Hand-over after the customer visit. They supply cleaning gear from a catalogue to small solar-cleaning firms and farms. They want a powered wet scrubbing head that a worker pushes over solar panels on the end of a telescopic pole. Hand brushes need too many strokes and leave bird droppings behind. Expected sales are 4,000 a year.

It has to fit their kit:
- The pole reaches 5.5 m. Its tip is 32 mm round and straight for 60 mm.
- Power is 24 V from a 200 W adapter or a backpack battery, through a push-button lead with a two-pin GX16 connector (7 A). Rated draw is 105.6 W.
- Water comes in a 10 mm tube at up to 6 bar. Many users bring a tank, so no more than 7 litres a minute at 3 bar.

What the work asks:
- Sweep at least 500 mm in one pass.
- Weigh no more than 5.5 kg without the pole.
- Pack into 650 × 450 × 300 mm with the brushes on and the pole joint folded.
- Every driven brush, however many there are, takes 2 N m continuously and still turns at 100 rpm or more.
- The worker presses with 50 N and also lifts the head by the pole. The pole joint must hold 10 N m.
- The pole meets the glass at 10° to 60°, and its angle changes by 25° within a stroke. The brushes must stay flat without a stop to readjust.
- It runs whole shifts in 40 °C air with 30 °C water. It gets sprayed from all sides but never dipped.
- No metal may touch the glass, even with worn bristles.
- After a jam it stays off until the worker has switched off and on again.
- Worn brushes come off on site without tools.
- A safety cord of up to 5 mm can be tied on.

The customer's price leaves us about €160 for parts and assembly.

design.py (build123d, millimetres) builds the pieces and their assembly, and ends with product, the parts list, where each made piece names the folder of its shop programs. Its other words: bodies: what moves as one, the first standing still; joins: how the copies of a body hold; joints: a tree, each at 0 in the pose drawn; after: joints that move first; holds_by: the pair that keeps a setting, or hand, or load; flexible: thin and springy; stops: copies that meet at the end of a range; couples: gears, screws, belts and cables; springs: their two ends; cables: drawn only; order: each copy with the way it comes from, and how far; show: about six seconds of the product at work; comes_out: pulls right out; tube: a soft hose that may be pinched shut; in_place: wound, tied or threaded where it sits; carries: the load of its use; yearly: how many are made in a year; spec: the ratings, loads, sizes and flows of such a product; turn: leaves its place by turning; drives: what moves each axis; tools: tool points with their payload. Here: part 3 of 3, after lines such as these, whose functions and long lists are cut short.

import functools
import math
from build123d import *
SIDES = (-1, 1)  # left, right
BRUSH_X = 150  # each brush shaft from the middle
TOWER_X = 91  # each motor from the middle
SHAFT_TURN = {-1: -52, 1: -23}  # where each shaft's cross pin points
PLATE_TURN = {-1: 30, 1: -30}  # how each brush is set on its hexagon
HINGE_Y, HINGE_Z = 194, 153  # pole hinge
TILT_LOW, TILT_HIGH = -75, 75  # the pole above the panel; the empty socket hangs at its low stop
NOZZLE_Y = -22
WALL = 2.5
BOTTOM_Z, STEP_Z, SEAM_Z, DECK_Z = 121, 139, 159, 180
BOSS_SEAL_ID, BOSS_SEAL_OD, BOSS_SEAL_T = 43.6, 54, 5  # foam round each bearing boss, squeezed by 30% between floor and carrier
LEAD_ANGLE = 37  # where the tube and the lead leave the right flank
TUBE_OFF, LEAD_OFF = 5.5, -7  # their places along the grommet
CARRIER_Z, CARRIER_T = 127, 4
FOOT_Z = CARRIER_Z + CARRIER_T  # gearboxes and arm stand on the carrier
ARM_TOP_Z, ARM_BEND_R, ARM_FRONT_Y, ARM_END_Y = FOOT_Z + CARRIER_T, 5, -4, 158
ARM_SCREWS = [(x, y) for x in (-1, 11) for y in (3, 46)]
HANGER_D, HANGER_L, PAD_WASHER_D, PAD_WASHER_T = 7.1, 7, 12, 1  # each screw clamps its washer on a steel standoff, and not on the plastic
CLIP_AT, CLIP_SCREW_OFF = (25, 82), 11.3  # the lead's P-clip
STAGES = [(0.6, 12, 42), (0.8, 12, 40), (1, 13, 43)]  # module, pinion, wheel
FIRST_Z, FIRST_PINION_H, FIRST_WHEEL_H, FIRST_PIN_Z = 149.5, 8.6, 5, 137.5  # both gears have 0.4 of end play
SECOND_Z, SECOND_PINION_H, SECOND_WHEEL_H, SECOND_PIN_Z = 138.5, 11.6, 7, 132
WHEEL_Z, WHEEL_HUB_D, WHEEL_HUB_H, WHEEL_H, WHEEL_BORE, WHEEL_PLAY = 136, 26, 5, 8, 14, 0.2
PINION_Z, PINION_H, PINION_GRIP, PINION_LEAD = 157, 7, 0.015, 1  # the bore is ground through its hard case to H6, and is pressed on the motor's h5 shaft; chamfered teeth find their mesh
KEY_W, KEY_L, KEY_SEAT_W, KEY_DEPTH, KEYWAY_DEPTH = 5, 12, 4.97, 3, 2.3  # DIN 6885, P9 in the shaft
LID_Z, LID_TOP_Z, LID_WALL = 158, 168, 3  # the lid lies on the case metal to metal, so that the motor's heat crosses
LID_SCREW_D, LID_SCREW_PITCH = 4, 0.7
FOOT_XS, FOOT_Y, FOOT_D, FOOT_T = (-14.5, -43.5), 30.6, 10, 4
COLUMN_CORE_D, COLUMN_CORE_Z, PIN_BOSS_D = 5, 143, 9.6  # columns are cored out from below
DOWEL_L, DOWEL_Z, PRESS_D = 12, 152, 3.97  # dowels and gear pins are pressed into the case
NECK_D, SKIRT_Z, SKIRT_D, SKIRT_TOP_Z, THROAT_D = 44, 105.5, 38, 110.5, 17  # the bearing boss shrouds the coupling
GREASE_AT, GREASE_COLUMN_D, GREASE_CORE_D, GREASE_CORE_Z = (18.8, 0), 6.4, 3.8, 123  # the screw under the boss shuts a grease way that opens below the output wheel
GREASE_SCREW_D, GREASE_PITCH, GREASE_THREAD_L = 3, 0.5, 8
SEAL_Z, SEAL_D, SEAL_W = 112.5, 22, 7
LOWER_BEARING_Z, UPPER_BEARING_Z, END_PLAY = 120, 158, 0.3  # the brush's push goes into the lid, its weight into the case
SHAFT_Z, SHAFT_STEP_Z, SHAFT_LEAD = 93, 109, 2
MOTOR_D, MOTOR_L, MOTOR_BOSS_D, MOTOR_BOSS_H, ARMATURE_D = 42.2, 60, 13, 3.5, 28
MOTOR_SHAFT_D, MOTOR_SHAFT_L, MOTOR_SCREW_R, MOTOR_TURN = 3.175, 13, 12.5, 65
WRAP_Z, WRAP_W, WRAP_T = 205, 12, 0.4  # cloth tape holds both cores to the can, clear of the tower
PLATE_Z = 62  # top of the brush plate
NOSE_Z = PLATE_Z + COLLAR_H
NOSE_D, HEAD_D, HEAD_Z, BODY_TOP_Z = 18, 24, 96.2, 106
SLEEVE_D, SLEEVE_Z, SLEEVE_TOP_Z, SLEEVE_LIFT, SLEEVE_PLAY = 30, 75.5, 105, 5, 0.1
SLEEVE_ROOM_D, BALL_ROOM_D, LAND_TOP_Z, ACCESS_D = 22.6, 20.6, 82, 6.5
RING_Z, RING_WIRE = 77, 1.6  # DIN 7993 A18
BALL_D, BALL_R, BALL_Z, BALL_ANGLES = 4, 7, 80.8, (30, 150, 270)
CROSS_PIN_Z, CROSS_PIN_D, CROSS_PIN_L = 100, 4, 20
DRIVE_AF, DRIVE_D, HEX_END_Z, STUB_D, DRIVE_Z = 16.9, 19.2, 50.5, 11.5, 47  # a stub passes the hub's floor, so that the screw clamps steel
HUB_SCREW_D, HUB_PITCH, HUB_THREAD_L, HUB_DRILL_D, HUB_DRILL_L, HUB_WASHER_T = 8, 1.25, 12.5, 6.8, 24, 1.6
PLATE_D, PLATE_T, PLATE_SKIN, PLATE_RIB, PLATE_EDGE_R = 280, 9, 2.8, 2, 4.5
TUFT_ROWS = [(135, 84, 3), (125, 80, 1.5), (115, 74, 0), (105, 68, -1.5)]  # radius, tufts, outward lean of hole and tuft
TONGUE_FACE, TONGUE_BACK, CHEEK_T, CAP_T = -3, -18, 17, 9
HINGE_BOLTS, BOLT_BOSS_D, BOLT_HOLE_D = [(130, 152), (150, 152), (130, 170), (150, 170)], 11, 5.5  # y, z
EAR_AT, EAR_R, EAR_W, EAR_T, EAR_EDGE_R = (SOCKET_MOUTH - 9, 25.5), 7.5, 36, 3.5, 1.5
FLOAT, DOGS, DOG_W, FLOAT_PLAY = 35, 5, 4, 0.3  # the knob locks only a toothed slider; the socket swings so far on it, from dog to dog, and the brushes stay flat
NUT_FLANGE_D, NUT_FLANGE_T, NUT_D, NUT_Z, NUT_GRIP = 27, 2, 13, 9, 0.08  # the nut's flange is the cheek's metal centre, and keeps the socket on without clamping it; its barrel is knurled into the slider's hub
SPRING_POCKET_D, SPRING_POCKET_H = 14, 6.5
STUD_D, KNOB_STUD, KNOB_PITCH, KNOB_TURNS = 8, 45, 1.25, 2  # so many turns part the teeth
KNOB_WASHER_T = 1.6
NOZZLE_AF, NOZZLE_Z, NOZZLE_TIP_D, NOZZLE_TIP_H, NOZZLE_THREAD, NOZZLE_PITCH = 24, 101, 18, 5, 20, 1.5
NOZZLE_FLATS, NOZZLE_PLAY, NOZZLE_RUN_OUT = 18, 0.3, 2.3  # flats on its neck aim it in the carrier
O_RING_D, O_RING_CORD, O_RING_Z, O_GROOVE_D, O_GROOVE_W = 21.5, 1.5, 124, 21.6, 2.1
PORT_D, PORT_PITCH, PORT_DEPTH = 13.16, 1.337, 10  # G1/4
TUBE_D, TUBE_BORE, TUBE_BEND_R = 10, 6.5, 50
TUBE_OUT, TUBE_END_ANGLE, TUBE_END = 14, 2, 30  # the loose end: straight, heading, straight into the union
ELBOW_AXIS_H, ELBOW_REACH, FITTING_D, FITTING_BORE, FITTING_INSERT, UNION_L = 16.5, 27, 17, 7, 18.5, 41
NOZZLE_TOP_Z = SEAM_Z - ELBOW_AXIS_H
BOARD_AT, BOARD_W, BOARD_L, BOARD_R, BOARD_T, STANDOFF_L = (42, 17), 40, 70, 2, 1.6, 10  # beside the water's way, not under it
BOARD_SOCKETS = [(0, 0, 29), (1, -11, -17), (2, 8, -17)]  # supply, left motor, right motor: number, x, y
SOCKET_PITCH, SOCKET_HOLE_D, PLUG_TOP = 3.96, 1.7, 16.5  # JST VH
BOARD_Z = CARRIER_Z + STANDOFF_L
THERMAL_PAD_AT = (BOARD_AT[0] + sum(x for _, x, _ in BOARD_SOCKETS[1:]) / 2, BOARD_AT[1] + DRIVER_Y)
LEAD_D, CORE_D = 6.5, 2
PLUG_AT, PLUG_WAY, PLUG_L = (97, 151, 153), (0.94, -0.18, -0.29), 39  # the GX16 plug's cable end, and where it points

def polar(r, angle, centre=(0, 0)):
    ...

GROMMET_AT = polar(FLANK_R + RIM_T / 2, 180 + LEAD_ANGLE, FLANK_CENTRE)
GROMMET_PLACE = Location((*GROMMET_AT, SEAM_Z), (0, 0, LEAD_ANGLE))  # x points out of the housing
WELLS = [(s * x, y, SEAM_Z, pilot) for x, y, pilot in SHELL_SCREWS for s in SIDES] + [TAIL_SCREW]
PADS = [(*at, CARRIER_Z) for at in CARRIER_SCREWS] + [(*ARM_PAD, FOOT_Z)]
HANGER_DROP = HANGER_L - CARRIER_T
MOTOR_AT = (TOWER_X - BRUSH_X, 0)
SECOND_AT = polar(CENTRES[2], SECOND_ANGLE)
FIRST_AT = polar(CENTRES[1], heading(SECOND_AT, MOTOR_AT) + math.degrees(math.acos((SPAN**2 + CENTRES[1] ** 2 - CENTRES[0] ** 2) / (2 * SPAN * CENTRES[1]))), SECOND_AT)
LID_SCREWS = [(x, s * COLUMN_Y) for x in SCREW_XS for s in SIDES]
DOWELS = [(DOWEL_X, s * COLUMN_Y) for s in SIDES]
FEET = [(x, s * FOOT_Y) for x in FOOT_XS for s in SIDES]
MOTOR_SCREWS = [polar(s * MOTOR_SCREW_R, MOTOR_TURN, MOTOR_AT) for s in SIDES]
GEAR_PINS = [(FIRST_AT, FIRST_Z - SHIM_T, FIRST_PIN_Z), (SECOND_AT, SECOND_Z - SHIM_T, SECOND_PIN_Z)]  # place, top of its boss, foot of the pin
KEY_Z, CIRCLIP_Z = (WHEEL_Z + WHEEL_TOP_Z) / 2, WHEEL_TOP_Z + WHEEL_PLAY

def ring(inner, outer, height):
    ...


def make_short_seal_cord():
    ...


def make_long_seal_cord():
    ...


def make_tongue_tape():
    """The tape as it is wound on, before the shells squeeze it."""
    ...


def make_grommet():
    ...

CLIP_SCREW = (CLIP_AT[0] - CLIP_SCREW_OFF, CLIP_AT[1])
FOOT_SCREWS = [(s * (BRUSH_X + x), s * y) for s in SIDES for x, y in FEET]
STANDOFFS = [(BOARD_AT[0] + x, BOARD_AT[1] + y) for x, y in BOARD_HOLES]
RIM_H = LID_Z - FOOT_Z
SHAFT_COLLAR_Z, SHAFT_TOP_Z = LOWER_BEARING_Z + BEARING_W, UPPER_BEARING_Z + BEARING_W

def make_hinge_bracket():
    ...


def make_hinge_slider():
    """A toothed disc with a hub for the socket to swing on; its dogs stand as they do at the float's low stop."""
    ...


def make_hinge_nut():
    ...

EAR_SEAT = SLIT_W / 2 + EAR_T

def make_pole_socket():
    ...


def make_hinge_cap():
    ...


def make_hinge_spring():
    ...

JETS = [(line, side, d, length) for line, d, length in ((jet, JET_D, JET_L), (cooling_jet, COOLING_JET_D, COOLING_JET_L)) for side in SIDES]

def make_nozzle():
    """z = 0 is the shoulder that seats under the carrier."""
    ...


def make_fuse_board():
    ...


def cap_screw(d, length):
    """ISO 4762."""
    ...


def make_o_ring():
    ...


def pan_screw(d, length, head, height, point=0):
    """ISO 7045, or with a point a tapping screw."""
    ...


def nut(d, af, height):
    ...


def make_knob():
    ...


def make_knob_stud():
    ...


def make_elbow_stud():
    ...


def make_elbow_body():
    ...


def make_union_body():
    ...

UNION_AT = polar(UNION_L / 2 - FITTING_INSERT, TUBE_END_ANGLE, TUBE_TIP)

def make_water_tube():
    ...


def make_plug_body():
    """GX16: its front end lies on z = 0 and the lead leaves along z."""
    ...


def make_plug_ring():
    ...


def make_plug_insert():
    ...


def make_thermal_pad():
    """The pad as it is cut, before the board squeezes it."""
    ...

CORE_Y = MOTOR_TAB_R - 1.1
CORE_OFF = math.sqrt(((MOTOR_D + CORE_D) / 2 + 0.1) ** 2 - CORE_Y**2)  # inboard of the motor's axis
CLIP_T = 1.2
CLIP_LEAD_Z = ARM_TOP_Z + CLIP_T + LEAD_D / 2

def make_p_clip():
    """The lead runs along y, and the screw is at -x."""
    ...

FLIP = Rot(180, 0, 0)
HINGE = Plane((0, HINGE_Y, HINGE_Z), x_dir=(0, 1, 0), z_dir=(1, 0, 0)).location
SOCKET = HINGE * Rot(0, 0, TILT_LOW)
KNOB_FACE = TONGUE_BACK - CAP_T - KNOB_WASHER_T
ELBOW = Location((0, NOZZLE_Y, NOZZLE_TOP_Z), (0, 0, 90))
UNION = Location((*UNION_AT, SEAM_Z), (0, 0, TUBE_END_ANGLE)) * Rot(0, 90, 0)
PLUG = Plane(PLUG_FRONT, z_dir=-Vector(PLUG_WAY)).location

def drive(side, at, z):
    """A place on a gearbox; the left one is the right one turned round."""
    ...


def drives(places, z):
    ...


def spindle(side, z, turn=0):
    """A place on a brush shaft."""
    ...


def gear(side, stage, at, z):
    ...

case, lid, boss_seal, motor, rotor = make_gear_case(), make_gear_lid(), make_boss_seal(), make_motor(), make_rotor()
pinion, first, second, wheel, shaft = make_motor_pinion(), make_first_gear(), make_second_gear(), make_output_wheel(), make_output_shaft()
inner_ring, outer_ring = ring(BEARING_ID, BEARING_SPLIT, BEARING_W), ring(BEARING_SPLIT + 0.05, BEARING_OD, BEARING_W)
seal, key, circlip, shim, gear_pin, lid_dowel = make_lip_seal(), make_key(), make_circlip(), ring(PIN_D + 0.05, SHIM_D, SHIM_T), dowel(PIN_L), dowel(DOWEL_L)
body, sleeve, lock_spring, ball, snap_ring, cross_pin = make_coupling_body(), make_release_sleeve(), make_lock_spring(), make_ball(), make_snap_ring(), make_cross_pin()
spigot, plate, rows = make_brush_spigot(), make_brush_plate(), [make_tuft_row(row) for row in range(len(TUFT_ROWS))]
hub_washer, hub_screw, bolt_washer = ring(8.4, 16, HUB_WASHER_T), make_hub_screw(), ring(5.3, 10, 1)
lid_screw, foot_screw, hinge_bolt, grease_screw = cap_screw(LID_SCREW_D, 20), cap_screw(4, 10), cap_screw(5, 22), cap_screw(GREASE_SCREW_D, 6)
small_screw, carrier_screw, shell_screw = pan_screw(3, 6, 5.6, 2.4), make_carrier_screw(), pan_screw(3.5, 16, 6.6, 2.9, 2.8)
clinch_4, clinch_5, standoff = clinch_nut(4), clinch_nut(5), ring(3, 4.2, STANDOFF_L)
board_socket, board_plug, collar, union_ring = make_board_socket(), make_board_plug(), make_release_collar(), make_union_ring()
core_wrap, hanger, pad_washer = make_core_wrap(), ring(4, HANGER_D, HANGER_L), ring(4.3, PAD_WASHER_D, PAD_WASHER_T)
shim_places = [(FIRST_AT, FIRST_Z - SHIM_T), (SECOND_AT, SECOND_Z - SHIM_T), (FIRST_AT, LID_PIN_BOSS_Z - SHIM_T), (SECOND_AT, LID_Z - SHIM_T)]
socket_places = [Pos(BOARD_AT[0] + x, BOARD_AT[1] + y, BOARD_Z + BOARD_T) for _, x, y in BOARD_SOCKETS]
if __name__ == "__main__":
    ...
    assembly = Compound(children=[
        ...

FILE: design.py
        Pos(0, 0, 0) * make_long_seal_cord(),  # Long seal cord-1
        Pos(0, 0, 0) * make_short_seal_cord(),  # Short seal cord-1
        Pos(0, 0, 0) * make_tongue_tape(),  # Tongue tape-1
        GROMMET_PLACE * make_grommet(),  # Grommet-1
        *[Pos(s * BRUSH_X, 0, (BOTTOM_Z + WALL + CARRIER_Z - BOSS_SEAL_T) / 2) * boss_seal for s in SIDES],  # Boss seal
        *[Pos(x, y, z - WALL) * FLIP * shell_screw for x, y, z, _ in WELLS],  # Shell screw
        *[Pos(x, y, z + CARRIER_T) * FLIP * hanger for x, y, z in PADS],  # Shell standoff
        *[Pos(x, y, z - HANGER_DROP) * FLIP * pad_washer for x, y, z in PADS],  # Carrier washer
        *[Pos(x, y, z - HANGER_DROP - PAD_WASHER_T) * FLIP * carrier_screw for x, y, z in PADS],  # Carrier screw
        Pos(*CLIP_SCREW, ARM_TOP_Z + 2 * CLIP_T) * pan_screw(4, 8, 8, 3.1),  # Clip screw-1
        *[Pos(*at, CARRIER_Z) * FLIP * clinch_4 for at in FOOT_SCREWS + ARM_SCREWS],  # Clinch nut M4
        *[Pos(*at, FOOT_Z) * FLIP * clinch_4 for at in [CLIP_SCREW]],  # Clinch nut M4
        *[Location((TONGUE_BACK - CARRIER_T, y, z), (0, -90, 0)) * clinch_5 for y, z in HINGE_BOLTS],  # Clinch nut M5
        *[Pos(*at, CARRIER_Z) * standoff for at in STANDOFFS],  # Standoff
        *[at * case for at in drives([(0, 0)], FOOT_Z)],  # Gear case
        *[at * FLIP * grease_screw for at in drives([GREASE_AT], SKIRT_Z)],  # Grease screw
        *[at * lid for at in drives([(0, 0)], LID_Z)],  # Gear lid
        *[at * lid_screw for at in drives(LID_SCREWS, LID_TOP_Z)],  # Lid screw
        *[at * foot_screw for at in drives(FEET, FOOT_Z + FOOT_T)],  # Foot screw
        *[at * lid_dowel for at in drives(DOWELS, DOWEL_Z)],  # Dowel
        *[drive(s, at, z) * gear_pin for s in SIDES for at, _, z in GEAR_PINS],  # Gear pin
        *[drive(s, at, z) * shim for s in SIDES for at, z in shim_places],  # Shim
        *[at * motor for at in drives([MOTOR_AT], LID_TOP_Z)],  # Motor
        *[at * rotor for at in drives([MOTOR_AT], LID_TOP_Z)],  # Rotor
        *[at * core_wrap for at in drives([MOTOR_AT], WRAP_Z)],  # Core wrap
        *[at * FLIP * small_screw for at in drives(MOTOR_SCREWS, LID_TOP_Z - LID_WALL)],  # Motor screw

        *[gear(s, 0, MOTOR_AT, PINION_Z) * pinion for s in SIDES],  # Motor pinion
        *[gear(s, 1, FIRST_AT, FIRST_Z) * first for s in SIDES],  # First gear
        *[gear(s, 2, SECOND_AT, SECOND_Z) * second for s in SIDES],  # Second gear
        *[spindle(s, WHEEL_Z) * wheel for s in SIDES],  # Output wheel
        *[spindle(s, SHAFT_Z) * shaft for s in SIDES],  # Output shaft
        *[spindle(s, KEY_Z) * Location((WHEEL_BORE / 2 - KEY_DEPTH, 0, 0), (0, 90, 0)) * key for s in SIDES],  # Key
        *[spindle(s, CIRCLIP_Z) * circlip for s in SIDES],  # Circlip
        *[spindle(s, z) * inner_ring for s in SIDES for z in (LOWER_BEARING_Z, UPPER_BEARING_Z)],  # Bearing inner ring
        *[spindle(s, z) * outer_ring for s in SIDES for z in (LOWER_BEARING_Z, UPPER_BEARING_Z)],  # Bearing outer ring
        *[spindle(s, SEAL_Z) * seal for s in SIDES],  # Lip seal
        *[spindle(s, NOSE_Z) * body for s in SIDES],  # Coupling body
        *[spindle(s, CROSS_PIN_Z) * cross_pin for s in SIDES],  # Cross pin
        *[spindle(s, BALL_Z, angle) * Pos(BALL_R, 0, 0) * ball for s in SIDES for angle in BALL_ANGLES],  # Ball
        *[spindle(s, LAND_TOP_Z) * lock_spring for s in SIDES],  # Lock spring
        *[spindle(s, SLEEVE_Z) * sleeve for s in SIDES],  # Release sleeve
        *[spindle(s, RING_Z) * snap_ring for s in SIDES],  # Snap ring
        *[spindle(s, PLATE_Z, 2 * PLATE_TURN[s]) * spigot for s in SIDES],  # Brush spigot
        *[spindle(s, PLATE_Z, PLATE_TURN[s]) * plate for s in SIDES],  # Brush plate
        *[spindle(s, PLATE_Z - PLATE_T, PLATE_TURN[s]) * rows[0] for s in SIDES],  # Outer tufts
        *[spindle(s, PLATE_Z - PLATE_T, PLATE_TURN[s]) * rows[1] for s in SIDES],  # Second tufts
        *[spindle(s, PLATE_Z - PLATE_T, PLATE_TURN[s]) * rows[2] for s in SIDES],  # Third tufts
        *[spindle(s, PLATE_Z - PLATE_T, PLATE_TURN[s]) * rows[3] for s in SIDES],  # Inner tufts
        *[spindle(s, DRIVE_Z) * FLIP * hub_washer for s in SIDES],  # Hub washer
        *[spindle(s, DRIVE_Z - HUB_WASHER_T) * FLIP * hub_screw for s in SIDES],  # Hub screw
        HINGE * make_hinge_bracket(),  # Hinge bracket-1
        *[Location((TONGUE_FACE, y, z), (0, 90, 0)) * bolt_washer for y, z in HINGE_BOLTS],  # Bracket washer
        *[Location((TONGUE_FACE + 1, y, z), (0, 90, 0)) * hinge_bolt for y, z in HINGE_BOLTS],  # Bracket bolt
        HINGE * Pos(0, 0, TONGUE_BACK) * FLIP * make_hinge_cap(),  # Hinge cap-1
        HINGE * Pos(0, 0, TONGUE_FACE) * make_hinge_spring(),  # Hinge spring-1
        HINGE * Pos(0, 0, KNOB_FACE) * ring(8.4, 16, KNOB_WASHER_T),  # Knob washer-1
        HINGE * Pos(0, 0, KNOB_FACE) * FLIP * make_knob(),  # Knob-1
        HINGE * Pos(0, 0, KNOB_FACE) * FLIP * make_knob_stud(),  # Knob stud-1
        SOCKET * make_pole_socket(),  # Pole socket-1
        SOCKET * make_hinge_slider(),  # Hinge slider-1
        SOCKET * Pos(0, 0, NUT_Z) * make_hinge_nut(),  # Hinge nut-1
        SOCKET * Pos(*EAR_AT, EAR_SEAT) * cap_screw(5, 16),  # Clamp bolt-1
        SOCKET * Location((*EAR_AT, -EAR_SEAT), (180, 0, 30)) * nut(5, 8, 4.7),  # Clamp nut-1
        Pos(0, NOZZLE_Y, CARRIER_Z) * make_nozzle(),  # Nozzle-1
        Pos(0, NOZZLE_Y, O_RING_Z) * make_o_ring(),  # Nozzle O-ring-1
        Pos(0, NOZZLE_Y, FOOT_Z) * nut(NOZZLE_THREAD, 24, 3),  # Nozzle nut-1
        ELBOW * make_elbow_stud(),  # Elbow stud-1
        ELBOW * make_elbow_body(),  # Elbow body-1
        ELBOW * Location((ELBOW_REACH, 0, ELBOW_AXIS_H), (0, 90, 0)) * collar,  # Elbow collar-1
        Pos(0, 0, SEAM_Z) * make_water_tube(),  # Water tube-1
        UNION * make_union_body(),  # Union body-1
        UNION * FLIP * Pos(0, 0, UNION_L / 2) * union_ring,  # Union outlet ring-1
        UNION * FLIP * Pos(0, 0, UNION_L / 2) * collar,  # Union outlet collar-1
        UNION * Pos(0, 0, UNION_L / 2) * union_ring,  # Union inlet ring-1
        UNION * Pos(0, 0, UNION_L / 2) * collar,  # Union inlet collar-1
        Pos(*THERMAL_PAD_AT, FOOT_Z) * make_thermal_pad(),  # Thermal pad-1
        Pos(*BOARD_AT, BOARD_Z) * make_fuse_board(),  # Fuse board-1
        *[Pos(*at, BOARD_Z + BOARD_T) * small_screw for at in STANDOFFS],  # Board screw
        *[at * board_socket for at in socket_places],  # Board socket
        *[at * board_plug for at in socket_places],  # Board plug
        Pos(*CLIP_AT, ARM_TOP_Z) * make_p_clip(),  # P-clip-1
        PLUG * make_plug_body(),  # Power plug-1
        PLUG * make_plug_ring(),  # Power plug ring-1
        PLUG * make_plug_insert(),  # Power plug insert-1
    ])


# ---------------------------------------------------------------- product

NAMES = {-1: "left", 1: "right"}
YELLOW, STAINLESS = "#dfa51e plastic", "stainless steel"
ABOVE, BELOW, RIGHT, LEFT = [0, 0, 1], [0, 0, -1], [1, 0, 0], [-1, 0, 0]
TUFTS = ["Outer tufts", "Second tufts", "Third tufts", "Inner tufts"]
MOTOR = "brushed DC motor 755, 24 V 52.8 W, 4480 rpm, class F, with built-in thermal cut-out 110 C, suppressed by two chokes and 2.2 nF from each brush to the can"
KNOB = "low star knob 38, M8x45 stainless stud"
ELBOW_UNIT = "push-in swivel elbow for water, G1/4 stud to 10 mm tube, 10 bar"
UNION_UNIT, UNION_ENDS = "straight push-in union, 10 mm tube, 10 bar", ("inlet", "outlet")
PLUG_UNIT = "GX aviation plug GX16-2, 2 contacts, 6.5 mm cable, 200 V, 7 A"
KNOB_BACK, KNOB_OFF = 360 * KNOB_TURNS, 360 * math.ceil((KNOB_FACE + KNOB_STUD - NUT_Z) / KNOB_PITCH)
TEETH_APART = KNOB_PITCH * KNOB_TURNS


def of(side, name, each=1):
    """The copies of a piece that belong to one side."""
    return [f"{name}-{(side > 0) * each + k + 1}" for k in range(each)]


def one(side, name):
    return of(side, name)[0]


def every(name, count):
    return [f"{name}-{k + 1}" for k in range(count)]


def point(place):
    return [round(v, 3) for v in place.position]


def put(copies, way, travel, **more):
    return {"put": [copies] if isinstance(copies, str) else copies, "from": way, "travel": travel, **more}


def outward(side, angle=0, r=1):
    return [*polar(r, SHAFT_TURN[side] + angle), 0]


def thread(d, pitch, start, end, male=False, at=(0, 0)):
    return {"male": male, "d": d, "pitch": pitch, "from": [*at, start], "to": [*at, end]}


def side_bodies(s):
    turning = ["Output shaft", "Output wheel", "Key", "Circlip", "Coupling body", "Cross pin", "Lock spring", "Snap ring", "Brush spigot", "Brush plate", "Hub washer", "Hub screw", *TUFTS]
    return {
        f"{NAMES[s]} brush": [one(s, name) for name in turning] + of(s, "Bearing inner ring", 2) + of(s, "Ball", 3),
        f"{NAMES[s]} sleeve": of(s, "Release sleeve"),
        f"{NAMES[s]} second gear": of(s, "Second gear"),
        f"{NAMES[s]} first gear": of(s, "First gear"),
        f"{NAMES[s]} rotor": of(s, "Rotor") + of(s, "Motor pinion"),
    }


def side_joins(s):
    case = one(s, "Gear case")
    pressed = [(copy, case) for copy in of(s, "Gear pin", 2) + of(s, "Dowel", 2) + of(s, "Lip seal")]
    pressed += [(copy, one(s, "Output shaft")) for copy in of(s, "Bearing inner ring", 2) + of(s, "Key") + of(s, "Cross pin")]
    pressed += [(one(s, "Cross pin"), one(s, "Coupling body")), (one(s, "Motor pinion"), one(s, "Rotor"))]
    pressed += [(one(s, name), one(s, "Brush plate")) for name in TUFTS]  # each tuft is driven in and anchored by a wire staple
    snapped = [(one(s, "Circlip"), one(s, "Output shaft")), (one(s, "Snap ring"), one(s, "Coupling body"))]
    return [[a, b, "press"] for a, b in pressed] + [[a, b, "snap"] for a, b in snapped] + [[one(s, "Core wrap"), one(s, "Motor"), "glue"]]


def side_joints(s):
    name = NAMES[s]
    hinges = [("brush", (0, 0), SHAFT_COLLAR_Z), ("second gear", SECOND_AT, SECOND_Z), ("first gear", FIRST_AT, FIRST_Z), ("rotor", MOTOR_AT, LID_TOP_Z)]
    joints = [{"name": f"{name} {part}", "type": "hinge", "on": "head", "moves": f"{name} {part}", "at": point(drive(s, at, z)), "axis": ABOVE} for part, at, z in hinges]
    # The sleeve is also free to turn, and when it is up the balls move outward and the brush comes off
    return joints + [{"name": f"{name} sleeve", "type": "slide", "on": f"{name} brush", "moves": f"{name} sleeve", "at": point(spindle(s, LAND_TOP_Z)), "axis": ABOVE, "range": [0, SLEEVE_LIFT]}]


def side_couples(s):
    train = [("rotor", "Motor pinion"), ("first gear", "First gear"), ("second gear", "Second gear"), ("brush", "Output wheel")]
    return [{"follows": f"{NAMES[s]} {a}", "drive": f"{NAMES[s]} {b}", "ratio": -wheel / pinion, "between": [one(s, small), one(s, large)]} for (a, small), (b, large), (_, pinion, wheel) in zip(train, train[1:], STAGES)][::-1]


def side_groups(s):
    """Shaft, lid, gearbox, coupling and brush of one side are each built on the bench.

    The oil-filled gears go on greased pins; 12 g of NLGI 1 lithium gear grease go on their teeth, and anaerobic flange sealant on the case's rim, before the lid closes it.
    """
    name, inner, outer, shims = NAMES[s], of(s, "Bearing inner ring", 2), of(s, "Bearing outer ring", 2), of(s, "Shim", 4)
    return [
        {"group": f"{name} shaft", "steps": [{"put": of(s, "Output shaft")}, put([outer[0], inner[0]], BELOW, 40), put(one(s, "Key"), outward(s), 10), put(one(s, "Output wheel"), ABOVE, 35), put(one(s, "Circlip"), ABOVE, 20)]},
        {"group": f"{name} motor", "steps": [{"put": of(s, "Motor") + of(s, "Rotor")}, put(one(s, "Motor pinion"), BELOW, 15), put(one(s, "Gear lid"), BELOW, 55), put(of(s, "Motor screw", 2), BELOW, 20), {"put": of(s, "Core wrap"), "in_place": "wound"}]},
        {"group": f"{name} drive", "steps": [
            {"put": of(s, "Gear case")}, put(one(s, "Grease screw"), BELOW, 10), put(one(s, "Lip seal"), ABOVE, 50), put(of(s, "Gear pin", 2) + of(s, "Dowel", 2), ABOVE, 35), put(shims[:2], ABOVE, 35),
            put(f"@{name} shaft", ABOVE, 80), put(one(s, "Second gear"), ABOVE, 35), put(one(s, "First gear"), ABOVE, 25), put(shims[2:], ABOVE, 15), put([outer[1], inner[1]], ABOVE, 15),
            put(f"@{name} motor", ABOVE, 20), put(of(s, "Lid screw", 4), ABOVE, 25)]},
        {"group": f"{name} coupling", "steps": [
            {"put": of(s, "Coupling body")}, *[put(ball, outward(s, angle), 15) for ball, angle in zip(of(s, "Ball", 3), BALL_ANGLES)], put(one(s, "Lock spring"), BELOW, 35),
            put(one(s, "Release sleeve"), BELOW, 40), put(one(s, "Snap ring"), BELOW, 15, aside={one(s, "Release sleeve"): [0, 0, SLEEVE_LIFT]})]},
        {"group": f"{name} disc", "steps": [{"put": of(s, "Brush plate")}, *[put(one(s, row), BELOW, 65) for row in TUFTS], put(one(s, "Brush spigot"), ABOVE, 35), put(one(s, "Hub washer"), BELOW, 25), put(one(s, "Hub screw"), BELOW, 25)]},
    ]


def side_steps(s):
    """The coupling is pinned on; with its sleeve lifted, the balls let the brush's spigot in."""
    released = {one(s, "Release sleeve"): [0, 0, SLEEVE_LIFT], **{ball: outward(s, angle, 1.1) for ball, angle in zip(of(s, "Ball", 3), BALL_ANGLES)}}
    return [put(f"@{NAMES[s]} coupling", BELOW, 20), put(one(s, "Cross pin"), outward(s), 30), put(f"@{NAMES[s]} disc", BELOW, 25, aside=released)]


def plug_pin(socket, s):
    _, x, y = BOARD_SOCKETS[socket]
    return [BOARD_AT[0] + x + s * SOCKET_PITCH / 2, BOARD_AT[1] + y, BOARD_Z + BOARD_T + PLUG_TOP]


def cable(d, finish, *stations):
    return {"d": d, "finish": finish, "through": [["head", list(at), list(way)] for at, way in stations]}


def motor_core(side, s):
    """One core from a motor's plug, up its can, to a terminal; the left motor's cores cross over the water tube."""
    start, y, top = plug_pin(1 + (side > 0), s * side), -s * CORE_Y, LID_TOP_Z + MOTOR_L
    rise = side * (TOWER_X - CORE_OFF)
    across = [((x, y * share, LID_TOP_Z + 5), LEFT) for x, share in ((14, 0.4), (-56, 1)) if side < 0]
    return cable(CORE_D, "red plastic" if s * side < 0 else "black plastic", (start, ABOVE), *across, ((rise, y, DECK_Z + 7), ABOVE), ((rise, y, top - 4), ABOVE),
                 ((rise + side * 9, y, top + 5), (side, 0, 0)), ((side * TOWER_X, y, top + 5), (side, 0, 0)))


LEAD_PASS = polar(LEAD_OFF, LEAD_ANGLE + 90, GROMMET_AT)
LEAD_IN, FORWARD = (*polar(-1, LEAD_ANGLE), 0), (0, -1, 0)
LEAD_END = (CLIP_AT[0], CLIP_AT[1] - 12, CLIP_LEAD_Z)

product = {
    "name": "Twin-disc solar panel cleaning head",
    "yearly": 4000,
    "pieces": {
        "Upper shell": {"folder": "upper_shell", "material": "ASA", "finish": YELLOW},
        "Lower shell": {"folder": "lower_shell", "material": "ASA", "finish": YELLOW},
        "Grommet": {"folder": "grommet", "material": "rubber EPDM", "finish": "black rubber"},
        "Carrier": {"folder": "carrier", "material": "aluminium 5052-H32", "finish": "aluminium"},
        "Hinge arm": {"folder": "hinge_arm", "material": "aluminium 5052-H32", "finish": "aluminium"},
        "Boss seal": {"folder": "boss_seal", "material": "foam", "finish": "black rubber"},  # closed-cell EPDM
        "Gear case": {"folder": "gear_case", "material": "aluminium A380", "finish": "aluminium", "threads": [
            *[thread(LID_SCREW_D, LID_SCREW_PITCH, RIM_H, COLUMN_CORE_Z - FOOT_Z, at=at) for at in LID_SCREWS], thread(GREASE_SCREW_D, GREASE_PITCH, SKIRT_Z - FOOT_Z, SKIRT_Z + GREASE_THREAD_L - FOOT_Z, at=GREASE_AT)]},
        "Gear lid": {"folder": "gear_lid", "material": "aluminium A380", "finish": "aluminium"},
        "Motor pinion": {"folder": "motor_pinion", "material": "case-hardening steel 16MnCr5", "finish": "steel"},
        "First gear": {"folder": "first_gear", "material": "sintered steel", "finish": "steel"},
        "Second gear": {"folder": "second_gear", "material": "sintered steel", "finish": "steel"},
        "Output wheel": {"folder": "output_wheel", "material": "sintered steel", "finish": "steel"},
        "Output shaft": {"folder": "output_shaft", "material": "stainless steel 420", "finish": STAINLESS},
        "Coupling body": {"folder": "coupling_body", "material": "stainless steel 303", "finish": "blackened steel"},
        "Release sleeve": {"folder": "release_sleeve", "material": "stainless steel 303", "finish": STAINLESS},
        "Lock spring": {"folder": "lock_spring", "material": "stainless steel 304", "finish": STAINLESS},
        "Brush spigot": {"folder": "brush_spigot", "material": "stainless steel 303", "finish": STAINLESS, "threads": [thread(HUB_SCREW_D, HUB_PITCH, DRIVE_Z - PLATE_Z, DRIVE_Z + HUB_THREAD_L - PLATE_Z)]},
        "Brush plate": {"folder": "brush_plate", "material": "PP", "finish": "#d8d8d0 plastic"},
        "Hinge bracket": {"folder": "hinge_bracket", "material": "PA6-GF30", "finish": YELLOW},
        "Pole socket": {"folder": "pole_socket", "material": "PA6-GF30", "finish": YELLOW},
        "Hinge slider": {"folder": "hinge_slider", "material": "PA6-GF30", "finish": YELLOW},
        "Hinge nut": {"folder": "hinge_nut", "material": "stainless steel 303", "finish": STAINLESS, "threads": [thread(STUD_D, KNOB_PITCH, 0, CHEEK_T - NUT_Z)]},
        "Hinge cap": {"folder": "hinge_cap", "material": "PA6-GF30", "finish": YELLOW},
        "Hinge spring": {"folder": "hinge_spring", "material": "stainless steel 304", "finish": STAINLESS},
        "Nozzle": {"folder": "nozzle", "material": "brass C360", "finish": "nickel", "threads": [thread(NOZZLE_THREAD, NOZZLE_PITCH, NOZZLE_TOP_Z - CARRIER_Z, NOZZLE_RUN_OUT, True), thread(PORT_D, PORT_PITCH, NOZZLE_TOP_Z - CARRIER_Z, NOZZLE_TOP_Z - CARRIER_Z - PORT_DEPTH)]},
        "Fuse board": {"folder": "fuse_board", "material": "FR4", "finish": "#1c6b3c plastic"},
        **{name: {"bought": f"nylon bristle filament 0.5 mm, {count} stapled tufts", "material": "nylon", "finish": "#0c0c0c plastic", "grams": round(0.8 * count)} for name, (_, count, _) in zip(TUFTS, TUFT_ROWS)},
        "Motor": {"bought": MOTOR, "material": "steel", "finish": "zinc steel", "grams": 185, "threads": [thread(3, 0.5, 0, 4.5, at=polar(s * MOTOR_SCREW_R, MOTOR_TURN)) for s in SIDES]},
        "Rotor": {"bought": MOTOR, "material": "steel", "finish": "steel", "grams": 95},
        "Bearing inner ring": {"bought": "BEARING 6001"},
        "Bearing outer ring": {"bought": "BEARING 6001"},
        "Lip seal": {"bought": "rotary shaft seal 12 x 22 x 7, type AS, nbr", "material": "rubber", "finish": "black rubber", "grams": 4.1},
        "Gear pin": {"bought": "hardened dowel pin 4 m6 x 30, steel, ISO 8734", "material": "hardened steel, 60 HRC", "finish": "ground steel", "grams": 3},
        "Dowel": {"bought": "hardened dowel pin 4 m6 x 12, steel, ISO 8734", "material": "hardened steel, 60 HRC", "finish": "ground steel", "grams": 1.2},
        "Shim": {"bought": "shim ring 4 x 8 x 0.5, steel, DIN 988", "material": "hardened steel", "finish": "steel", "grams": 0.15},
        "Key": {"bought": "parallel key DIN6885 A 5 x 5 x 12, steel C45", "material": "steel C45", "finish": "bright steel", "grams": 2.1},
        "Circlip": {"bought": "shaft circlip DIN 471 14 x 1, groove 13.4 x 1.1", "material": "spring steel", "finish": "blackened spring steel", "grams": 0.6, "flexible": True},
        "Cross pin": {"bought": "slotted spring pin ISO 8752 4 x 20, stainless", "material": "stainless spring steel", "finish": STAINLESS, "grams": 1.2},
        "Snap ring": {"bought": "round wire snap ring DIN 7993 A18, on a shaft 18, wire 1.6, stainless", "material": "stainless spring steel", "finish": STAINLESS, "grams": 0.8, "flexible": True},
        "Ball": {"bought": "BALL 4", "finish": STAINLESS},
        "Hub washer": {"bought": "ISO7089 M8", "finish": STAINLESS},
        "Hub screw": {"bought": "ISO7380 M8x12", "finish": STAINLESS},
        "Grease screw": {"bought": "ISO4762 M3x6", "finish": STAINLESS},
        "Arm screw": {"bought": "ISO4762 M4x10", "finish": STAINLESS},
        "Lid screw": {"bought": "ISO4762 M4x20", "finish": STAINLESS},
        "Foot screw": {"bought": "ISO4762 M4x10", "finish": STAINLESS},
        "Motor screw": {"bought": "ISO7045 M3x6"},
        "Board screw": {"bought": "ISO7045 M3x6"},
        "Carrier screw": {"bought": "ISO7380 M4x6", "finish": STAINLESS},
        "Carrier washer": {"bought": "large washer ISO7093 M4, 12 x 1, stainless", "material": STAINLESS, "finish": STAINLESS, "grams": 0.8},
        "Shell standoff": {"bought": "STANDOFF M4x7", "finish": STAINLESS},
        "Clip screw": {"bought": "ISO7045 M4x8", "finish": STAINLESS},
        "Shell screw": {"bought": "TAPPING 3.5x16", "finish": STAINLESS},
        "Clinch nut M4": {"bought": "CLINCH M4"},
        "Clinch nut M5": {"bought": "CLINCH M5"},
        "Standoff": {"bought": "STANDOFF M3x10"},
        "Bracket bolt": {"bought": "ISO4762 M5x22", "finish": STAINLESS},
        "Bracket washer": {"bought": "ISO7089 M5", "finish": STAINLESS},
        "Clamp bolt": {"bought": "ISO4762 M5x16", "finish": STAINLESS},
        "Clamp nut": {"bought": "ISO4032 M5", "finish": STAINLESS},
        "Knob washer": {"bought": "ISO7089 M8", "finish": STAINLESS},
        "Knob": {"bought": KNOB, "material": "pa6, glass-filled", "finish": "black plastic", "grams": 15},
        "Knob stud": {"bought": KNOB, "material": STAINLESS, "finish": STAINLESS, "grams": 23, "threads": [thread(STUD_D, KNOB_PITCH, 0, -KNOB_STUD, True)]},
        "Long seal cord": {"bought": "closed-cell silicone sponge cord 2 mm, long length", "material": "foam", "finish": "black rubber", "grams": 1.5},
        "Short seal cord": {"bought": "closed-cell silicone sponge cord 2 mm, short length", "material": "foam", "finish": "black rubber", "grams": 0.1},
        "Nozzle O-ring": {"bought": "ORING 21.5x1.5", "material": "rubber EPDM"},
        "Tongue tape": {"bought": "self-adhesive closed-cell EPDM foam tape 4 x 2", "material": "foam", "finish": "black rubber", "grams": 0.2},
        "Core wrap": {"bought": "self-adhesive cloth harness tape, 12 wide", "material": "fabric", "finish": "black fabric", "grams": 0.5},
        "Nozzle nut": {"bought": "thin panel nut M20x1.5, hexagon 24, 3 thick, brass", "material": "brass", "finish": "nickel", "grams": 5.3, "threads": [thread(NOZZLE_THREAD, NOZZLE_PITCH, 0, 3)]},
        "Elbow stud": {"bought": ELBOW_UNIT, "material": "brass", "finish": "nickel", "grams": 14.3, "threads": [thread(PORT_D, PORT_PITCH, 0, -7, True)]},
        "Elbow body": {"bought": ELBOW_UNIT, "material": "pbt", "finish": "black plastic", "grams": 9},
        "Elbow collar": {"bought": ELBOW_UNIT, "material": "pom", "finish": "blue plastic", "grams": 0.6},
        "Water tube": {"bought": "polyurethane tube 10 x 6.5, 10 bar", "material": "TPU", "finish": "#2c6cc8 plastic", "grams": 16, "tube": TUBE_D},
        "Union body": {"bought": UNION_UNIT, "material": "pbt", "finish": "black plastic", "grams": 9},
        **{f"Union {end} ring": {"bought": UNION_UNIT, "material": STAINLESS, "finish": STAINLESS, "grams": 1.5} for end in UNION_ENDS},
        **{f"Union {end} collar": {"bought": UNION_UNIT, "material": "pom", "finish": "#3c44b0 plastic", "grams": 0.6} for end in UNION_ENDS},
        "Thermal pad": {"bought": "self-adhesive silicone thermal pad 32 x 14 x 7, 3 W/mK, 30 Shore 00, insulating", "material": "silicone", "finish": "grey rubber", "grams": 9},
        "Board socket": {"bought": "keyed header JST B2P-VH, 2 pins, 10 A", "material": "nylon", "finish": "white plastic", "grams": 0.6},
        "Board plug": {"bought": "keyed crimp plug JST VHR-2N, 2 contacts, 10 A", "material": "nylon", "finish": "white plastic", "grams": 0.8},
        "P-clip": {"bought": "nylon P-clip for a 6.5 mm cable, 10 wide, M4", "material": "pa6", "finish": "black plastic", "grams": 0.7},
        "Power plug": {"bought": PLUG_UNIT, "material": "zinc alloy, nickel plated", "finish": "nickel", "grams": 15.2},
        "Power plug ring": {"bought": PLUG_UNIT, "material": "zinc alloy, nickel plated", "finish": "nickel", "grams": 5.8},
        "Power plug insert": {"bought": PLUG_UNIT, "material": "phenolic", "finish": "black plastic", "grams": 2.3},
    },
    "bodies": {
        "head": ["Carrier-1"],
        **side_bodies(-1),
        **side_bodies(1),
        "slider": ["Hinge slider-1", "Hinge nut-1"],
        "socket": ["Pole socket-1", "Clamp bolt-1", "Clamp nut-1"],
        "knob": ["Knob-1", "Knob stud-1"],
    },
    # Machine screws and the nozzle's nut have a dry nylon locking patch, and the elbow's stud and the grease screws a dry sealing coat: no liquid locker may touch the ASA.
    # These, the gears' grease and the motors' thermal putty are not listed
    "joins": [
        *side_joins(-1),
        *side_joins(1),
        *[[copy, "Carrier-1", "press"] for copy in every("Clinch nut M4", 12) + every("Standoff", 4) + every("Shell standoff", 4)],
        *[[copy, "Hinge arm-1", "press"] for copy in ["Clinch nut M4-13", "Shell standoff-5", *every("Clinch nut M5", 4)]],
        ["Long seal cord-1", "Upper shell-1", "press"],
        ["Short seal cord-1", "Upper shell-1", "glue"],  # bedded in silicone adhesive, which also closes its butt ends
        *[[copy, "Fuse board-1", "solder"] for copy in every("Board socket", 3)],
        *[[plug, socket, "press"] for plug, socket in zip(every("Board plug", 3), every("Board socket", 3))],  # each plug also latches
        ["Water tube-1", "Elbow body-1", "press"],  # both ends are held by the fittings' collets and sealed by their O-rings
        ["Water tube-1", "Union body-1", "press"],
        *[[f"Union {end} ring-1", "Union body-1", "press"] for end in UNION_ENDS],
        ["Hinge nut-1", "Hinge slider-1", "press"],  # the knurl keeps it from turning; its flange bears the knob's pull
        ["Tongue tape-1", "Hinge bracket-1", "glue"],
        ["Thermal pad-1", "Carrier-1", "glue"],  # by its own adhesive face
    ],
    "joints": [
        *side_joints(-1),
        *side_joints(1),
        {"name": "pole", "type": "turn-slide", "on": "head", "moves": "slider", "at": point(HINGE), "axis": RIGHT, "range": {"slide": [0, TEETH_APART], "turn": [0, TILT_HIGH - TILT_LOW]}, "after": {"knob": KNOB_BACK, "pole.slide": TEETH_APART}, "holds_by": ["Hinge slider-1", "Hinge bracket-1"]},
        {"name": "float", "type": "hinge", "on": "slider", "moves": "socket", "at": point(HINGE), "axis": RIGHT, "range": [0, FLOAT], "holds_by": "hand"},
        {"name": "knob", "type": "screw", "on": "slider", "moves": "knob", "at": point(HINGE), "axis": LEFT, "pitch": KNOB_PITCH, "range": [0, KNOB_OFF], "comes_out": True},
    ],
    "stops": [
        *[{"joint": f"{NAMES[s]} sleeve", "at": at, "between": [one(s, "Release sleeve"), one(s, name)]} for s in SIDES for at, name in ((0, "Snap ring"), (SLEEVE_LIFT, "Coupling body"))],
        *[{"joint": "pole.turn", "at": at, "between": ["Pole socket-1", "Hinge bracket-1"]} for at in (0, TILT_HIGH - TILT_LOW)],
        *[{"joint": "float", "at": at, "between": ["Pole socket-1", "Hinge slider-1"]} for at in (0, FLOAT)],
    ],
    "couples": side_couples(-1) + side_couples(1),
    "springs": [
        *[{"copy": one(s, "Lock spring"), "from": [f"{NAMES[s]} sleeve", point(spindle(s, LAND_TOP_Z))], "to": [f"{NAMES[s]} brush", point(spindle(s, HEAD_Z))]} for s in SIDES],
        {"copy": "Hinge spring-1", "from": ["head", [TONGUE_FACE, HINGE_Y, HINGE_Z]], "to": ["slider", [SPRING_POCKET_H, HINGE_Y, HINGE_Z]]},
    ],
    # Its heat goes through the lid's cup and the case to the bearing boss, which a jet cools, and along the carrier to the nozzle.
    # The can rises 2.3 K a watt lost in the motor and 0.8 K a watt lost in the gears, and the winding 2.5 K more for each watt lost in its copper. Run warm, with air at 40 C and water at 30 C:
    # scrubbing under a 50 N press, 1.7 N m: 1.8 A, 15 W lost in the motor and 8 W in the gears, can 71 C, winding 99 C;
    # the rated 2 N m: 2.2 A, 21 W and 8 W, can 85 C, winding 130 C (class F). Without water, lasting work ends at the cut-out.
    "drives": [{"joint": f"{NAMES[s]} brush", "by": [one(s, "Motor"), one(s, "Rotor")], "rated": 2, "peak": 3.3, "speed": 696} for s in SIDES],
    "tools": [{"on": one(s, "Brush plate"), "at": [s * BRUSH_X, 0, 0], "payload_kg": 0} for s in SIDES],

    # One rail: 24 V from the kit's 200 W adapter (8.3 A) or its battery; 4.4 A rated, which it nearly draws when hot, 6 A at most. The kit's push-button lead, in series before the plug, is the stop and cuts both motors.
    # Power plug (7 A) > 2 x 1 mm2 lead > J1 of the fuse board (10 A) > 7 A fuse F1, surge diode and bulk capacitor. U3 makes 3.3 V for the stall latch and the drivers' inputs.
    # Left motor, 2.2 A: driver U1, which limits start and stall to 3 A > J2 (10 A) > two 0.75 mm2 cores. Right motor: U2, set to the other sense > J3 > two 0.75 mm2 cores.
    # Stall latch: U4 watches both drivers' current signals and fault pins. After 1.1 s over 2.7 A (a jam) or under 0.1 A (a motor's cut-out has opened), U5 switches both drivers off.
    # They stay off, also when the jam is cleared or the motor has cooled, until the push button has cut the supply for 2 s. There is no brake, encoder or fan.
    "cables": [
        cable(LEAD_D, "black rubber", (PLUG_AT, -Vector(PLUG_WAY)), ((*polar(5, LEAD_ANGLE, LEAD_PASS), SEAM_Z), LEAD_IN), ((*polar(-5, LEAD_ANGLE, LEAD_PASS), SEAM_Z), LEAD_IN), ((CLIP_AT[0], CLIP_AT[1] + 7, CLIP_LEAD_Z), FORWARD), (LEAD_END, FORWARD)),
        *[cable(CORE_D, finish, ((LEAD_END[0] + s * 1.1, *LEAD_END[1:]), FORWARD), ((CLIP_AT[0] + 4 + s * 1.5, LEAD_END[1] - 13, SEAM_Z - 6), (0.2, -0.1, 1)), ((plug_pin(0, s)[0] - 5, LEAD_END[1] - 19 + s * 1.2, SEAM_Z + 6), (0.75, -0.65, 0)), (plug_pin(0, s), BELOW))
          for s, finish in zip(SIDES, ("red plastic", "black plastic"))],
        *[motor_core(side, s) for side in SIDES for s in SIDES],
    ],
    "order": [
        *side_groups(-1),
        *side_groups(1),
        {"group": "board", "steps": [{"put": ["Fuse board-1"]}, put(every("Board socket", 3), ABOVE, 10)]},
        {"group": "socket", "steps": [{"put": ["Pole socket-1"]}, put("Hinge slider-1", LEFT, 40), put("Hinge nut-1", RIGHT, 15), put("Clamp nut-1", LEFT, 15), put("Clamp bolt-1", RIGHT, 30)]},
        {"group": "cover", "steps": [{"put": ["Upper shell-1"]}, put(["Long seal cord-1", "Short seal cord-1"], BELOW, 10)]},
        {"group": "arm", "steps": [{"put": ["Hinge arm-1"]}, put("Shell standoff-5", ABOVE, 10), put("Clinch nut M4-13", BELOW, 10), put(every("Clinch nut M5", 4), LEFT, 10)]},
        {"group": "nozzle", "steps": [{"put": ["Nozzle-1"]}, put("Nozzle O-ring-1", ABOVE, 25)]},
        {"put": ["Carrier-1"]},
        put(every("Clinch nut M4", 12) + every("Standoff", 4), BELOW, 15),
        put(every("Shell standoff", 4), ABOVE, 10),
        put("@arm", ABOVE, 20),
        put(every("Arm screw", 4), ABOVE, 25),
        put("Hinge bracket-1", RIGHT, 45),
        put(every("Bracket washer", 4), RIGHT, 40),
        put(every("Bracket bolt", 4), RIGHT, 45),
        {"put": ["Tongue tape-1"], "in_place": "wound"},
        put("@left drive", ABOVE, 30),
        put("@right drive", ABOVE, 30),
        put(every("Foot screw", 8), ABOVE, 45),
        put("Thermal pad-1", ABOVE, 15),
        put("@board", ABOVE, 15),
        put(every("Board screw", 4), ABOVE, 15),
        put(every("Boss seal", 2), BELOW, 30),
        put("Lower shell-1", BELOW, 115),
        put(every("Carrier washer", 5), BELOW, 20),
        put(every("Carrier screw", 5), BELOW, 20),
        put("@nozzle", BELOW, 30),
        put("Nozzle nut-1", ABOVE, 40),
        put(["Elbow stud-1", "Elbow body-1", "Elbow collar-1"], ABOVE, 35),
        put("Grommet-1", ABOVE, 20),
        {"put": ["Water tube-1"], "in_place": "threaded"},
        put(["Union body-1", *[f"Union {end} {part}-1" for end in UNION_ENDS for part in ("ring", "collar")]], [*polar(1, TUBE_END_ANGLE), 0], 30),
        put(["Power plug-1", "Power plug ring-1", "Power plug insert-1"], list(PLUG_WAY), 45),
        put("P-clip-1", ABOVE, 40),
        put("Clip screw-1", ABOVE, 40),
        put(every("Board plug", 3), ABOVE, 20),
        put("@cover", ABOVE, 80),
        put(every("Shell screw", 9), BELOW, 95),
        put("Hinge spring-1", RIGHT, 15),
        put("@socket", RIGHT, 45),
        put("Hinge cap-1", LEFT, 15),
        put("Knob washer-1", LEFT, 15),
        put(["Knob-1", "Knob stud-1"], LEFT, 50),
        *side_steps(-1),
        *side_steps(1),
    ],
    "show": [
        {"move": {"knob": KNOB_BACK}, "seconds": 0.6},
        {"move": {"pole.slide": TEETH_APART}, "seconds": 0.2},
        {"move": {"pole.turn": 90}, "seconds": 1},
        {"move": {"pole.slide": 0}, "seconds": 0.2},
        {"move": {"knob": 0}, "seconds": 0.6},
        {"move": {"left brush": -1440, "right brush": 1440, "float": FLOAT}, "seconds": 2.07, "steady": True},
        {"move": {"left brush": -2880, "right brush": 2880, "float": FLOAT / 3}, "seconds": 2.07, "steady": True},
    ],
    "carries": [{"on": ["Pole socket-1"], "newtons": 50}],  # the worker's press on the pole
    "spec": {
        "grams": 4000,
        "volts": 24,
        "watts": 105.6,
        "flows": [{"of": "water", "bar": 6, "in": [*polar(UNION_L / 2 - 2, TUBE_END_ANGLE, UNION_AT), SEAM_Z], "out": point(Pos(0, NOZZLE_Y, CARRIER_Z) * Pos(line(s, 2))), "bore": d} for line, s, d, _ in JETS],
        "loads": [*[{"joint": joint, "newton_metres": 10} for joint in ("pole.turn", "float")], *[{"joint": f"{NAMES[s]} brush", "newton_metres": 2} for s in SIDES]],  # the hinge bears the worker's press, or the head when it is lifted by its pole
    },
}
